We sell unpainted wooden figures to craft shops and hobby painters, and want a soldier nutcracker for the Christmas range.
The customer paints it at home, stands it on a shelf and cracks a few nuts with it.

1. Volume is 20,000 a year. Works cost is to be no more than 9 euros each, unpacked.
2. It stands at least 330 mm tall and goes upright into our present carton, 420 mm high, 115 mm wide and 100 mm deep inside.
3. It is held in one hand while the other works the mouth, so it weighs no more than 600 g.
4. It takes hazelnuts of up to 16 mm and bites them with 200 N. Walnuts are not needed.
5. That bite must not ask more than 65 N of the user's hand.
6. One finger opens the empty mouth, and it shuts by itself when let go. A hard squeeze on the empty mouth must do no harm.
7. Tilted 10 degrees in any direction and let go, it comes back upright.
8. Anything that sticks out takes a sideways push of 5 N at its free end, as happens during painting.
9. It lives in dry rooms at 40 to 60% humidity, with the wood at 8 to 12% moisture. The mouth must not jam over that range.
10. Surfaces are smooth and bare, ready for water-based paint. It must read as a soldier on parade from across a room.
11. We are a general woodware factory: sawing, planing, moulding, steam bending, boring, routing, turning, veneering, sanding, lacquering and assembly. Trade suppliers bring timber, board, hardware, springs, turned metal and moulded plastics.

---

**What the bite demands**

1. **Loads.** I design for 220 N, a tenth above the bite asked for. The other cases are 5 N on each projecting end and a 10 degree tilt.

2. **A lever, not a screw.** A wooden screw of 4 mm pitch needs four turns to cross a 16 mm mouth, and it cannot shut by itself. A jaw on a pin, with a handle down the back, does both jobs in one piece.

3. **The handle passes the hem.** The nut sits 28 mm ahead of the pin. A handle ending at the hem puts the thumb about 74 mm below the pin: 200 × 28 / 74 = 76 N, which is too much. I make it 120 mm long, with the thumb at 110 mm: 220 × 28 / 110 = 56 N.

**The mouth and its stops**

4. **A separate head roofs the slot.** With head and chest in one piece, the mouth would be a window cut through 58 mm of wood. With the head separate, the slot is open at front, back and top, and a disc cutter can run through it. The head's flat end becomes the anvil, with end grain toward the nut.

5. **Opening.** The jaw drops 30 degrees until its chin lands on the slot's floor, so the stop does not pry at the neck. The gap from lip to head is then 18.1 mm. A cup behind the lip, about 5 mm deep, has a level spot under the nut at every bite angle, so the nut is not squeezed out forwards.

6. **Closing.** The handle lands in its groove with the jaw still 0.5 mm below the head, so an empty squeeze loads neither. The lever weighs about 40 g, with its centre some 6 mm behind the pin. That gives 0.39 N × 6 mm = 2.3 N·mm to shut it, against roughly 0.5 N·mm of pin friction.

7. **Side play.** The lever is 19 mm thick in a 20 mm slot. Over 4% of moisture it swells 19 × 4 × 0.3% = 0.23 mm, so it stays free.

**Which wood goes where**

8. **Softwood body.** The figure holds about 915 cm³ of wood. In beech that is 915 × 0.72 = 659 g, over the limit and dearer. Base, torso, head, hat, nose and rifle stock are pine. The slim legs, arms, toes and barrel are straight-grained spruce.

9. **Ash lever, grain along the handle.** The handle is 16.6 mm thick where it meets the throat, and bends there at 6 × 56 × 83 / (19 × 16.6²) = 5.3 MPa. Across the grain ash bears only about 6.5 MPa, so the grain follows the handle. The jaw then takes the bite across its grain, at an estimated 2.4 MPa still to be tested. Pine, at about 3 MPa, leaves too little.

**Holding the head down**

10. **Neck.** The bite lifts the head 21 mm ahead of the figure's axis. The head pries about the cheeks' rear edge, 23 mm behind the axis, and two 6 × 35 dowels hold it 10 mm ahead: 220 × 44 / 33 = 293 N, or 147 N each. Over π × 6 × 17.5 = 330 mm² of glue that is 0.44 MPa. End-grain glue alone would be a poor bet here.

11. **Pin.** Bite and thumb together put about 250 N on a 6 mm beech dowel in double shear: 250 / (2 × 28.3) = 4.4 MPa. Bending governs: even with all the load in mid-slot it is 250 × 20 / 4 / 21.2 = 59 MPa, against about 100 for beech. Its holes are 6.1 mm in the cheeks and 6.4 mm in the lever. It is glued at one end only.

**A soldier that fits the carton**

12. **Stack.** Base 20, legs 146, torso 102, head 44 and hat 63 make 375 mm. The arms hang straight against the chest, which keeps the width to 102 mm. A left arm free to turn would swing into the rifle, so each arm is glued on an 8 mm peg and into a shallow hollow at the cuff.

13. **Rifle.** It stands 28 degrees forward of his left side. There its nail passes the leg's socket with over 1 mm of wood between. Glue on two flats, on skirt and ribs, stops it turning on the nail. The 5 mm barrel stands 76 mm free: 5 × 76 / 12.3 = 31 MPa, against about 65 for spruce.

14. **Stance.** The base is 95 mm square and centred on the legs' axes, with a 3 mm bevel that leaves the toes on its flat top. The centre of mass is about 185 mm up and within 1 mm of the base's middle, so the figure tips at atan(46.8 / 185) = 14.2 degrees or more. A base 85 mm deep, reaching 51.5 mm ahead of the axes and 33.5 mm behind, would tip at 10.4 degrees backward and still not do. Let go from about 6 degrees forward, the figure would have 4.2 mm of lift to spend, and 3.2 mm would carry it over its rear edge. It could rock through upright and fall on its back.

**Making**

- Legs, arms, torso, head, hat: turned. Sockets, flats and dowel holes follow in jigs. Profiles keep to beads and hollows that a narrow tool reaches.
- Toes: two strips turned sole to sole as one egg, which part as a pair with flat soles.
- Base, lever, nose, stock: routed from planed board, each of one thickness, with inside corners a cutter can follow.
- Barrel: sawn from rod, with its breech rounded.
- Bought: DIN 68150 dowels (6 × 35, 8 × 25, 8 × 30), a smooth 6 × 54 dowel for the pin and a 1.5 × 20 brass nail.
- Tenons and dowels have 0.1 mm of glue room on the diameter and 0.5 mm at each end.

**Assembly, with PVA**

1. Glue the barrel to the stock.
2. Slide the lever into the torso from behind. Push the pin in with glue on its last end, and try the swing.
3. Glue in the shoulder pegs. Glue and nail the rifle, with the torso in a cradle.
4. Glue the legs into the base, the toes against the boots and the torso on the legs.
5. Glue in the neck dowels and fit the head, keeping glue out of the slot. Add the nose, hat dowel and hat.
6. Fit the arms last, since they cover the pin's hole and leave little room for a hammer at the nail.
7. Wipe off the glue, let it cure for a day, and try jaw and stance.

**Check against the brief**

1. Cost: not costed. Timber, machine time and assembly must be priced against the 9 euros before release. Softwood, a one-piece lever, stock dowels and no spring serve it.
2. Size: met, 375 × 102 × 95 mm with the mouth shut.
3. Mass: met. It is rated at 542 g; volumes at mean densities give about 460 g.
4. Nut and bite: the 16 mm nut is met, with an 18.1 mm gap. The 200 N bite is met by calculation, and the jaw is to be tested.
5. Hand force: met, 51 N at 200 N of bite.
6. Self-closing and empty squeeze: met by calculation. Opening takes little force, but the fingertip has only 6 to 10 mm between legs and handle, so its grip is to be tested.
7. Righting: not shown yet. Over the four edges the sum passes by only 4%, on estimated densities. A release from 10 degrees has at most 48.2 × sin 10° − 185 × (1 − cos 10°) = 5.6 mm of lift to spend, and the far edge asks for at least √(46.8² + 185²) − 185 = 5.8 mm. Over a corner, 10 degrees is about 7 degrees over each of two edges, or 4.4 mm of lift on each, but rocking can pass lift from one to the other, and together that is 8.8 mm, enough to tip it. The losses at each landing must be worked out, and edges and corners are both to be tested. If they don't suffice, the figure must get shorter; the brief leaves 45 mm for that.
8. Projecting ends: the barrel is met by calculation; the glued joints are to be tested.
9. Moisture: met by calculation.
10. Surface and looks: bare wood sanded to 220 grit, with one brass nail head showing. Paint is to be tested. Whether he reads as a soldier from across a room is still for the buyer to judge on a sample.

The jaw is the weak place. By estimate, a shell that needs about 600 N, or 150 N on the handle, would split it, and a hand can push that hard. This stays open: the jaw must get deeper or be laminated with crossed grain, unless the buyer, still to be asked, settles for a warning against hard shells.

design.py (build123d, millimetres) builds the pieces and their assembly, and ends with product, the parts list, where each made piece names the folder of its shop programs. Its other words: bodies: what moves as one, the first standing still; joins: how the copies of a body hold; joints: a tree, each at 0 in the pose drawn; holds_by: the pair that keeps a setting, or hand, or load; stops: copies that meet at the end of a range; order: each copy with the way it comes from, and how far; show: about six seconds of the product at work; yearly: how many are made in a year; spec: the ratings, loads, sizes and flows of such a product.

FILE: design.py
"""Unpainted wooden soldier nutcracker: an ornament whose mouth takes small hazelnuts only. He faces -y; the handle of his jaw hangs down his back."""
from math import asin, atan2, cos, degrees, hypot, radians, sin, sqrt, tan

from build123d import *


GLUE, END_PLAY = 0.1, 0.5  # room for glue round a tenon or dowel, and under its end
LEAD_IN = 1  # chamfer of a tenon and of its hole

# Base
BASE_W, BASE_D, BASE_H, BASE_CHAMFER = 95, 95, 20, 3  # centred on the legs, so that he rocks back upright; the toes keep to the flat top

# Leg, from the sole up
LEG_X, LEG_L = 15, 146
ANKLE_D, CALF_D, KNEE_D, BEAD_D, THIGH_D, HIP_D = 21, 23.5, 20, 24, 23, 24
ANKLE_Z, CALF_Z, BEAD_Z, BEAD_H, THIGH_Z = 12, 69, 77, 10, 93
TENON_D, TENON_L = 10, 15

# Toe: half an egg, its heel hollowed to the boot
TOE_D, TOE_Y, HEEL_D, TOE_BACK = 26, 29.5, 17, 24

# Torso, from the hem up
TORSO_L, HEM_D, WAIST_D, BELT_D, RIB_D, CHEST_D, NECK_D = 102, 58, 50.5, 52.5, 56, 58, 50
BELT_Z, BELT_H, BELT_BEVEL, RIB_Z, SHOULDER_Z = 34, 11, 0.7, 58, 97
HEM_BEVEL_W, HEM_BEVEL_H = 3.5, 1
HEM_R, SKIRT_R, RIB_R, CHEST_R = 1, 160, 40, 700
SLOT_W, SLOT_Y, SLOT_Z = 20, -26.5, 63.5  # the front corners of the slot's floor
SLOT_SLOPE, GROOVE_Y = 12, 18  # the floor falls into a groove down the back
PIVOT_Y, PIVOT_Z = 7, 84
PIN_D, PIN_L, PIN_PLAY = 6, 54, 0.4  # smooth dowel that fills its hole in both cheeks: free in the lever, glued at the end that goes in last
DOWEL_D, DOWEL_L, NECK_X, NECK_Y = 6, 35, 17, -10  # DIN 68150 dowels in the neck
PEG_D, PEG_L, PEG_Z = 8, 25, 91  # DIN 68150 dowels in the shoulders

# Jaw lever, about its pivot
LEVER_T, JAW_L, JAW_H, CHIN_SLOPE = 19, 37, 20.5, 21
LIP_W, LIP_H, LIP_R = 6, 8, 12
LIP_GAP = 0.5  # the handle lands in its groove first, so a squeeze on the empty mouth spares jaw and neck
LIP_LAND, CUP_L, CUP_DEPTH, CUP_SLOPE, CUP_R = 1, 27, 6.5, 38, 10  # a cup behind the lip keeps a hazelnut of up to 18 under the head
HANDLE_L = 120
BITE_L, THUMB_L, BITE_FORCE = 28, 110, 220  # from the pivot to the nut in its cup and to the thumb; newtons of the bite
CREST_Y, BACK_SLOPE, CREST_R = 4.5, 31, 15  # the bevelled back swings clear of the head
BACK_Y, BACK_R, THROAT_R = 30, 10, 8
TIP_T, TIP_BEVEL_W, TIP_BEVEL_L, TIP_R = 9, 4, 20, 2  # bevelled for a fingertip

# Head, from the neck up, and nose
HEAD_L, HEAD_D, HEAD_TOP_D, CHEEK_Z = 44, 58, 51, 15
NOSE_Y, NOSE_Z, NOSE_SLOPE = 28.9, 20, 6
NOSE_T = 6.5
NOSE_OUTLINE = [(0, 0, 0), (0, 16.5, 0), (-9.5, 10, 4), (-10.5, 1.5, 0)]  # back, up, corner radius

# Hat
HAT_L, HAT_D, HAT_TOP_D, CROWN_Z, DOME_D, DOME_H = 59, 56, 58.5, 49, 38, 1.5
BUTTON_D, BUTTON_H = 11, 4
HAT_DOWEL_D, HAT_DOWEL_L = 8, 30  # DIN 68150 dowel

# Arm, from the middle of the hand up
ARM_L, HAND_DROP = 108, 4.5
HAND_D, CUFF_D, SLEEVE_D, CAP_D, CAP_TOP_D = 22, 23, 21, 22.5, 18.5
CUFF_Z, CUFF_H, CUFF_RUN, CUFF_EDGE_R, CUFF_BLEND_R, CAP_H = 8.5, 20, 3, 2, 4, 6.5
ARM_X = (CHEST_D + SLEEVE_D) / 2  # the sleeve lies against the chest
CUFF_SEAT = CUFF_D + GLUE  # a hollow in the skirt sets the arm straight and takes the twist off its peg

# Rifle, about its nail
RIFLE_TURN, RIFLE_LEAN, NAIL_Z = 28, 2, 8
RIFLE_FLAT, RIFLE_FLAT_L = 1.2, 66  # one pass cuts a glue flat on the skirt and another on the ribs
STOCK_T, STOCK_BACK, BUTT_L, FORE_L, STEP_Z = 7, 6, 139, 57.5, 5.5
BARREL_D, BARREL_L, BARREL_Y, BARREL_OUT, BARREL_SEAT = 5, 128, 3.5, 4.5, 1
FORE_BACK = BARREL_Y - BARREL_D / 2 + BARREL_SEAT
STOCK_OUTLINE = [  # back, up, corner radius
    (-14, -BUTT_L, 1), (-4, 1 - BUTT_L, 30), (STOCK_BACK, -BUTT_L, 1),  # butt
    (STOCK_BACK, -60, 4), (12.5, -53, 10), (12.5, -43, 8), (STOCK_BACK, -36, 4),  # comb
    (STOCK_BACK, STEP_Z, 0), (FORE_BACK, STEP_Z, 2.5), (FORE_BACK, FORE_L, 0), (-2, FORE_L, 3), (-6.5, 49, 15),  # fore-end
    (-8, -27, 15), (-1.5, -46, 30), (-10.5, -74, 40),  # wrist
]
NAIL_HEAD_D, NAIL_HEAD_H = 3.5, 1.3
NAIL_D, NAIL_L, NAIL_HOLE, PILOT_D, PILOT_L = 1.5, 20, 1.6, 1.1, 14

HEM_LEVEL = BASE_H + LEG_L
NECK_LEVEL = HEM_LEVEL + TORSO_L
HAT_LEVEL = NECK_LEVEL + HEAD_L
PIVOT = (0, PIVOT_Y, HEM_LEVEL + PIVOT_Z)
JAW_TOP = TORSO_L - PIVOT_Z - LIP_GAP
CHIN_DROP = JAW_H - JAW_TOP
FLOOR_DROP = (PIVOT_Y - SLOT_Y) * sin(radians(SLOT_SLOPE)) + (PIVOT_Z - SLOT_Z) * cos(radians(SLOT_SLOPE))
JAW_OPEN = degrees(asin(FLOOR_DROP / hypot(JAW_L, CHIN_DROP)) - atan2(CHIN_DROP, JAW_L)) - SLOT_SLOPE  # the chin lands on the slot's floor
LEGS = [(-LEG_X, 0), (LEG_X, 0)]
ARMS = [(-ARM_X, 0), (ARM_X, 0)]
NECK_DOWELS = [(-NECK_X, NECK_Y), (NECK_X, NECK_Y)]
TENON_DEPTH = TENON_L + END_PLAY
DOWEL_HOLE, DOWEL_DEPTH = DOWEL_D + GLUE, DOWEL_L / 2 + END_PLAY
HAT_HOLE, HAT_DEPTH = HAT_DOWEL_D + GLUE, HAT_DOWEL_L / 2 + END_PLAY
PIN_HOLE = PIN_D + GLUE
PEG_HOLE, PEG_DEPTH = PEG_D + GLUE, PEG_L / 2 + END_PLAY
PEG_X, ARM_PEG_Z = CHEST_D / 2, PEG_Z + HAND_DROP
RIFLE_R = HEM_D / 2 - RIFLE_FLAT
RIFLE_WAY = Vector(1, 0, 0).rotate(Axis.Z, -RIFLE_TURN)
SLOT_FLOOR = Location((0, SLOT_Y, SLOT_Z), (-SLOT_SLOPE, 0, 0))
NOSE_SEAT = Location((0, -NOSE_Y, NOSE_Z), (-NOSE_SLOPE, 0, 0))
RIFLE_SEAT = Rot(0, 0, -RIFLE_TURN) * Plane.YZ.offset(RIFLE_R).location * Pos(0, NAIL_Z)
BARREL_PLACE = Location((BARREL_Y, STEP_Z, BARREL_OUT), (-90, 0, 0))
STANDING = (Align.CENTER, Align.CENTER, Align.MIN)


def rounded(corners):
    """A flat outline from corners (x, y, radius)."""
    with BuildSketch() as outline:
        with BuildLine():
            Polyline(*[corner[:2] for corner in corners], close=True)
        make_face()
        for x, y, radius in corners:
            if radius:
                fillet(outline.vertices().sort_by_distance((x, y, 0))[0], radius)
    return outline.sketch


def make_base():
    with BuildPart() as base:
        Box(BASE_W, BASE_D, BASE_H, align=STANDING)
        chamfer(base.edges().group_by(Axis.Z)[-1], BASE_CHAMFER)
        with Locations(Plane.XY.offset(BASE_H)), Locations(*LEGS):
            CounterSinkHole(TENON_D / 2, TENON_D / 2 + LEAD_IN, TENON_DEPTH, 90)
    return base.part


def leg_profile():
    tenon, ankle, hip = (TENON_D - GLUE) / 2, ANKLE_D / 2, HIP_D / 2
    under_bead, over_bead = (KNEE_D / 2, BEAD_Z), (KNEE_D / 2, BEAD_Z + BEAD_H)
    with BuildSketch() as half:
        with BuildLine():
            Polyline((hip, LEG_L), (tenon, LEG_L), (tenon, LEG_L + TENON_L), (0, LEG_L + TENON_L),
                     (0, -TENON_L), (tenon, -TENON_L), (tenon, 0), (ankle, 0), (ankle, ANKLE_Z))
            boot = Line((ankle, ANKLE_Z), (CALF_D / 2, CALF_Z))
            TangentArc(boot @ 1, under_bead, tangent=boot % 1)
            ThreePointArc(under_bead, (BEAD_D / 2, BEAD_Z + BEAD_H / 2), over_bead)
            thigh = Line((hip, LEG_L), (THIGH_D / 2, THIGH_Z))
            TangentArc(thigh @ 1, over_bead, tangent=thigh % 1)
        make_face()
        chamfer([v for v in half.vertices() if v.X > 0 and abs(v.Y - LEG_L / 2) > LEG_L / 2 + LEAD_IN], LEAD_IN)
    return half.sketch


def make_leg():
    with BuildPart() as leg:
        with BuildSketch(Plane.XZ):
            add(leg_profile())
        revolve(axis=Axis.Z)
    return leg.part


def toe_profile():
    tip, widest, heel = (0, -TOE_D / 2), (TOE_D / 2, 0), (HEEL_D / 2, TOE_BACK)
    with BuildSketch() as half:
        with BuildLine():
            TangentArc(tip, widest, tangent=(1, 0))
            TangentArc(widest, heel, tangent=(0, 1))
            Polyline(heel, (0, TOE_BACK), tip)
        make_face()
    return half.sketch


def make_toe():
    with BuildPart() as toe:
        with BuildSketch():
            add(toe_profile())
        revolve(axis=Axis.Y)
        split(bisect_by=Plane.XY)
        with Locations((0, TOE_Y)):
            Hole((ANKLE_D + GLUE) / 2)
    return toe.part


def torso_profile():
    waist, belt, belt_top = WAIST_D / 2, BELT_D / 2, BELT_Z + BELT_H
    hem, rib, shoulder = (HEM_D / 2, HEM_BEVEL_H), (RIB_D / 2, RIB_Z), (CHEST_D / 2, SHOULDER_Z)
    with BuildSketch() as half:
        with BuildLine():
            Polyline(shoulder, (NECK_D / 2, TORSO_L), (0, TORSO_L), (0, 0), (HEM_D / 2 - HEM_BEVEL_W, 0), hem)
            RadiusArc(hem, (waist, BELT_Z), -SKIRT_R)
            band = Polyline((waist, BELT_Z), (belt, BELT_Z), (belt, belt_top - BELT_BEVEL), (belt - BELT_BEVEL, belt_top))
            RadiusArc(band @ 1, rib, -RIB_R)
            RadiusArc(rib, shoulder, -CHEST_R)
        make_face()
        fillet(half.vertices().sort_by_distance(hem)[0], HEM_R)
    return half.sketch


def make_torso():
    with BuildPart() as torso:
        with BuildSketch(Plane.XZ):
            add(torso_profile())
        revolve(axis=Axis.Z)
        with Locations(SLOT_FLOOR):
            Box(SLOT_W, 2 * TORSO_L, TORSO_L, align=STANDING, mode=Mode.SUBTRACT)
        with Locations((0, GROOVE_Y)):
            Box(SLOT_W, HEM_D, TORSO_L, align=(Align.CENTER, Align.MIN, Align.MIN), mode=Mode.SUBTRACT)
        with Locations(*ARMS):
            Cylinder(CUFF_SEAT / 2, BELT_Z, align=STANDING, mode=Mode.SUBTRACT)
        with Locations(RIFLE_SEAT):
            with Locations((0, RIFLE_FLAT_L / 2 - NAIL_Z)):
                Box(HEM_D, RIFLE_FLAT_L, STOCK_T, align=STANDING, mode=Mode.SUBTRACT)
            Hole(PILOT_D / 2, PILOT_L)
        with Locations(Plane.YX), Locations(*[(y, x) for x, y in LEGS]):
            CounterSinkHole(TENON_D / 2, TENON_D / 2 + LEAD_IN, TENON_DEPTH, 90)
        with Locations(Plane.XY.offset(TORSO_L)), Locations(*NECK_DOWELS):
            Hole(DOWEL_HOLE / 2, DOWEL_DEPTH)
        with Locations(Plane.YZ.offset(PEG_X), Plane.YZ.offset(-PEG_X)), Locations((0, PEG_Z)):
            Hole(PEG_HOLE / 2, PEG_DEPTH)
        with Locations(Plane.YZ), Locations((PIVOT_Y, PIVOT_Z)):
            Hole(PIN_HOLE / 2)
    return torso.part


def lever_profile():
    inner, cup = GROOVE_Y - PIVOT_Y, LIP_W + LIP_LAND - JAW_L
    return rounded([
        (-JAW_L, -CHIN_DROP, 0),
        (inner, -CHIN_DROP - (inner + JAW_L) * tan(radians(CHIN_SLOPE)), THROAT_R),
        (inner, TIP_BEVEL_L - HANDLE_L, BACK_R),
        (inner + TIP_BEVEL_W, -HANDLE_L, TIP_R),
        (inner + TIP_T, -HANDLE_L, TIP_R),
        (BACK_Y, JAW_TOP - (BACK_Y - CREST_Y) * tan(radians(BACK_SLOPE)), BACK_R),
        (CREST_Y, JAW_TOP, CREST_R),
        (cup + CUP_L, JAW_TOP, CUP_R),
        (cup + CUP_DEPTH / tan(radians(CUP_SLOPE)), JAW_TOP - CUP_DEPTH, CUP_R),
        (cup, JAW_TOP, 0),
        (LIP_W - JAW_L, JAW_TOP, 0),
        (-JAW_L, JAW_TOP - LIP_H, LIP_R),
    ])


def make_lever():
    with BuildPart() as lever:
        with BuildSketch():
            add(lever_profile())
        extrude(amount=LEVER_T / 2, both=True)
        Hole((PIN_D + PIN_PLAY) / 2)
    return lever.part


def head_profile():
    neck, cheek, brow = (NECK_D / 2, 0), (HEAD_D / 2, CHEEK_Z), (HEAD_TOP_D / 2, HEAD_L)
    with BuildSketch() as half:
        with BuildLine():
            Polyline(brow, (0, HEAD_L), (0, 0), neck)
            TangentArc(cheek, neck, tangent=(0, -1))
            TangentArc(cheek, brow, tangent=(0, 1))
        make_face()
    return half.sketch


def make_head():
    with BuildPart() as head:
        with BuildSketch(Plane.XZ):
            add(head_profile())
        revolve(axis=Axis.Z)
        split(bisect_by=Plane(NOSE_SEAT * Plane.XZ.location), keep=Keep.BOTTOM)  # glue flat under the nose
        with Locations(*NECK_DOWELS):
            Hole(DOWEL_HOLE / 2, DOWEL_DEPTH)
        with Locations((0, 0, HEAD_L)):
            Hole(HAT_HOLE / 2, HAT_DEPTH)
    return head.part


def make_nose():
    with BuildPart() as nose:
        with BuildSketch():
            add(rounded(NOSE_OUTLINE))
        extrude(amount=NOSE_T / 2, both=True)
    return nose.part


def hat_profile():
    top, button, crown = (0, HAT_L + BUTTON_H), (BUTTON_D / 2, HAT_L), (HAT_TOP_D / 2, CROWN_Z)
    with BuildSketch() as half:
        with BuildLine():
            Polyline(top, (0, 0), (HAT_D / 2, 0), crown)
            TangentArc(top, button, tangent=(1, 0))
            dome = Line(button, (DOME_D / 2, HAT_L - DOME_H))
            TangentArc(dome @ 1, crown, tangent=dome % 1)
        make_face()
    return half.sketch


def make_hat():
    with BuildPart() as hat:
        with BuildSketch(Plane.XZ):
            add(hat_profile())
        revolve(axis=Axis.Z)
        Hole(HAT_HOLE / 2, HAT_DEPTH)
    return hat.part


def arm_profile():
    hand, cuff, sleeve, cuff_top = HAND_D / 2, CUFF_D / 2, SLEEVE_D / 2, CUFF_Z + CUFF_H
    wrist, cap, top = (sqrt(hand**2 - CUFF_Z**2), CUFF_Z), (sleeve, ARM_L - CAP_H), (CAP_TOP_D / 2, ARM_L)
    with BuildSketch() as half:
        with BuildLine():
            ThreePointArc((0, -hand), (hand, 0), wrist)
            FilletPolyline(wrist, (cuff, CUFF_Z), (cuff, cuff_top), (sleeve, cuff_top + CUFF_RUN), cap,
                           radius=[CUFF_EDGE_R, CUFF_BLEND_R, CUFF_BLEND_R])
            ThreePointArc(cap, (CAP_D / 2, ARM_L - CAP_H / 2), top)
            Polyline(top, (0, ARM_L), (0, -hand))
        make_face()
    return half.sketch


def make_arm():
    with BuildPart() as arm:
        with BuildSketch(Plane.XZ):
            add(arm_profile())
        revolve(axis=Axis.Z)
        with Locations(Plane.YZ.offset(PEG_X - ARM_X)), Locations((0, ARM_PEG_Z)):
            Hole(PEG_HOLE / 2, PEG_DEPTH)
    return arm.part


def barrel_profile(play=0):
    r = (BARREL_D + play) / 2
    with BuildSketch() as half:
        with BuildLine():
            TangentArc((0, 0), (r, r), tangent=(1, 0))
            Polyline((r, r), (r, BARREL_L), (0, BARREL_L), (0, 0))
        make_face()
    return half.sketch


def make_barrel(play=0):
    with BuildPart() as barrel:
        with BuildSketch(Plane.XZ):
            add(barrel_profile(play))
        revolve(axis=Axis.Z)
    return barrel.part


def make_stock():
    with BuildPart() as stock:
        with BuildSketch():
            add(rounded(STOCK_OUTLINE))
        extrude(amount=STOCK_T)
        with Locations(BARREL_PLACE):
            add(make_barrel(GLUE), mode=Mode.SUBTRACT)
        Hole(NAIL_HOLE / 2)
    return stock.part


def make_dowel(d, length):
    with BuildPart() as dowel:
        Cylinder(d / 2, length)
        chamfer(dowel.edges().filter_by(GeomType.CIRCLE), d / 10)
    return dowel.part


def make_nail():
    with BuildPart() as nail:
        with BuildSketch(Plane.XZ):
            with BuildLine():
                Polyline((0, NAIL_HEAD_H), (0, -NAIL_L), (NAIL_D / 2, NAIL_D - NAIL_L), (NAIL_D / 2, 0), (NAIL_HEAD_D / 2, 0))
                TangentArc((0, NAIL_HEAD_H), (NAIL_HEAD_D / 2, 0), tangent=(1, 0))
            make_face()
        revolve(axis=Axis.Z)
    return nail.part


if __name__ == "__main__":
    leg, toe, arm = make_leg(), make_toe(), make_arm()
    dowel, peg = make_dowel(DOWEL_D, DOWEL_L), make_dowel(PEG_D, PEG_L)
    rifle = Pos(0, 0, HEM_LEVEL) * RIFLE_SEAT * Rot(0, 0, RIFLE_LEAN)
    assembly = Compound(children=[
        Location((0, 0, 0)) * make_base(),  # Base-1
        *[Location((x, y, BASE_H)) * leg for x, y in LEGS],  # Leg
        *[Location((x, y - TOE_Y, BASE_H)) * toe for x, y in LEGS],  # Toe
        Location((0, 0, HEM_LEVEL)) * make_torso(),  # Torso-1
        Location(PIVOT) * Plane.YZ.location * make_lever(),  # Jaw lever-1
        Location(PIVOT) * Plane.YZ.location * make_dowel(PIN_D, PIN_L),  # Pivot pin-1
        *[Location((x, y, NECK_LEVEL)) * dowel for x, y in NECK_DOWELS],  # Neck dowel
        Location((0, 0, NECK_LEVEL)) * make_head(),  # Head-1
        Location((0, 0, NECK_LEVEL)) * NOSE_SEAT * Plane.YZ.location * make_nose(),  # Nose-1
        Location((0, 0, HAT_LEVEL)) * make_dowel(HAT_DOWEL_D, HAT_DOWEL_L),  # Hat dowel-1
        Location((0, 0, HAT_LEVEL)) * make_hat(),  # Hat-1
        *[Location((x, 0, HEM_LEVEL + PEG_Z), (0, 90, 0)) * peg for x in (-PEG_X, PEG_X)],  # Shoulder peg
        *[Rot(0, 0, turn) * Location((ARM_X, 0, HEM_LEVEL - HAND_DROP)) * arm for turn in (180, 0)],  # Arm
        rifle * make_stock(),  # Rifle stock-1
        rifle * BARREL_PLACE * make_barrel(),  # Rifle barrel-1
        rifle * Location((0, 0, STOCK_T)) * make_nail(),  # Rifle nail-1
    ])

product = {
    "name": "Wooden soldier nutcracker",
    "yearly": 20000,
    "pieces": {
        "Base": {"folder": "base", "material": "pine", "finish": "pine"},
        "Leg": {"folder": "leg", "material": "spruce", "finish": "spruce"},
        "Toe": {"folder": "toe", "material": "spruce", "finish": "spruce"},
        "Torso": {"folder": "torso", "material": "pine", "finish": "pine"},
        "Jaw lever": {"folder": "jaw_lever", "material": "ash", "finish": "ash"},  # hardwood, since the bite loads the jaw across its grain
        "Head": {"folder": "head", "material": "pine", "finish": "pine"},
        "Nose": {"folder": "nose", "material": "pine", "finish": "pine"},
        "Hat": {"folder": "hat", "material": "pine", "finish": "pine"},
        "Arm": {"folder": "arm", "material": "spruce", "finish": "spruce"},
        "Rifle stock": {"folder": "rifle_stock", "material": "pine", "finish": "pine"},
        "Rifle barrel": {"folder": "rifle_barrel", "material": "spruce", "finish": "spruce"},
        "Pivot pin": {"bought": f"smooth wooden dowel {PIN_D} x {PIN_L}", "material": "beech", "finish": "beech"},
        "Neck dowel": {"bought": f"wooden dowel {DOWEL_D} x {DOWEL_L} DIN 68150", "material": "beech", "finish": "beech"},
        "Shoulder peg": {"bought": f"wooden dowel {PEG_D} x {PEG_L} DIN 68150", "material": "beech", "finish": "beech"},
        "Hat dowel": {"bought": f"wooden dowel {HAT_DOWEL_D} x {HAT_DOWEL_L} DIN 68150", "material": "beech", "finish": "beech"},
        "Rifle nail": {"bought": f"round-head brass nail {NAIL_D} x {NAIL_L}", "material": "brass C260", "finish": "brass"},
    },
    "bodies": {"figure": ["Base-1"], "lever": ["Jaw lever-1"]},
    "joins": [
        *[[f"Leg-{n}", other, "glue"] for n in (1, 2) for other in ("Base-1", "Torso-1", f"Toe-{n}")],
        *[[f"Toe-{n}", "Base-1", "glue"] for n in (1, 2)],
        *[[f"Neck dowel-{n}", other, "glue"] for n in (1, 2) for other in ("Torso-1", "Head-1")],
        *[[f"Shoulder peg-{n}", other, "glue"] for n in (1, 2) for other in ("Torso-1", f"Arm-{n}")],
        *[[f"Arm-{n}", "Torso-1", "glue"] for n in (1, 2)],  # the cuff in its hollow
        ["Pivot pin-1", "Torso-1", "glue"],
        ["Head-1", "Torso-1", "glue"],
        ["Nose-1", "Head-1", "glue"],
        ["Hat dowel-1", "Head-1", "glue"],
        ["Hat dowel-1", "Hat-1", "glue"],
        ["Hat-1", "Head-1", "glue"],
        ["Rifle barrel-1", "Rifle stock-1", "glue"],
        ["Rifle stock-1", "Torso-1", "glue"],  # on the flats of skirt and ribs
        ["Rifle nail-1", "Torso-1", "press"],  # a nail, hammered through the stock into an undersize pilot hole
    ],
    "joints": [{"name": "jaw", "type": "hinge", "on": "figure", "moves": "lever", "at": PIVOT, "axis": [1, 0, 0], "range": [0, JAW_OPEN], "holds_by": "hand"}],  # let go, the handle's weight shuts it
    "stops": [
        {"joint": "jaw", "at": 0, "between": ["Jaw lever-1", "Torso-1"]},
        {"joint": "jaw", "at": JAW_OPEN, "between": ["Jaw lever-1", "Torso-1"]},
    ],

    "order": [
        {"group": "rifle", "steps": [{"put": ["Rifle stock-1"]}, {"put": ["Rifle barrel-1"], "from": [0, 0, 1], "travel": 60}]},
        {"group": "trunk", "steps": [  # on the bench, in a cradle that takes the hammer's blows
            {"put": ["Torso-1"]},
            {"put": ["Jaw lever-1"], "from": [0, 1, 0], "travel": 70},
            {"put": ["Pivot pin-1"], "from": [1, 0, 0], "travel": 60},
            {"put": ["Shoulder peg-1"], "from": [-1, 0, 0], "travel": 25},
            {"put": ["Shoulder peg-2"], "from": [1, 0, 0], "travel": 25},
            {"put": ["@rifle"], "from": list(RIFLE_WAY), "travel": 40},
            {"put": ["Rifle nail-1"], "from": list(RIFLE_WAY), "travel": 30},
        ]},
        {"put": ["Base-1"]},
        {"put": ["Leg-1", "Leg-2"], "from": [0, 0, 1], "travel": 30},
        {"put": ["Toe-1", "Toe-2"], "from": [0, -1, 0], "travel": 50},
        {"put": ["@trunk"], "from": [0, 0, 1], "travel": 160},
        {"put": ["Neck dowel-1", "Neck dowel-2"], "from": [0, 0, 1], "travel": 25},
        {"put": ["Head-1"], "from": [0, 0, 1], "travel": 50},
        {"put": ["Nose-1"], "from": [0, -1, 0], "travel": 20},
        {"put": ["Hat dowel-1"], "from": [0, 0, 1], "travel": 25},
        {"put": ["Hat-1"], "from": [0, 0, 1], "travel": 25},
        {"put": ["Arm-1"], "from": [-1, 0, 0], "travel": 25},
        {"put": ["Arm-2"], "from": [1, 0, 0], "travel": 25},
    ],

    "spec": {
        "size": [100, 95, 380],
        "grams": 542,
        "loads": [
            {"joint": "jaw", "newtons": BITE_FORCE * BITE_L / THUMB_L},
            {"on": "Head-1", "newtons": BITE_FORCE, "way": [0, 0, 1], "at": [0, PIVOT_Y - BITE_L, NECK_LEVEL]},
        ],
    },
    "show": [{"move": {"jaw": to}, "seconds": seconds} for to, seconds in ((JAW_OPEN, 1.5), (0, 1), (JAW_OPEN, 1), (0, 0.7), (JAW_OPEN, 1), (0, 0.8))],
}
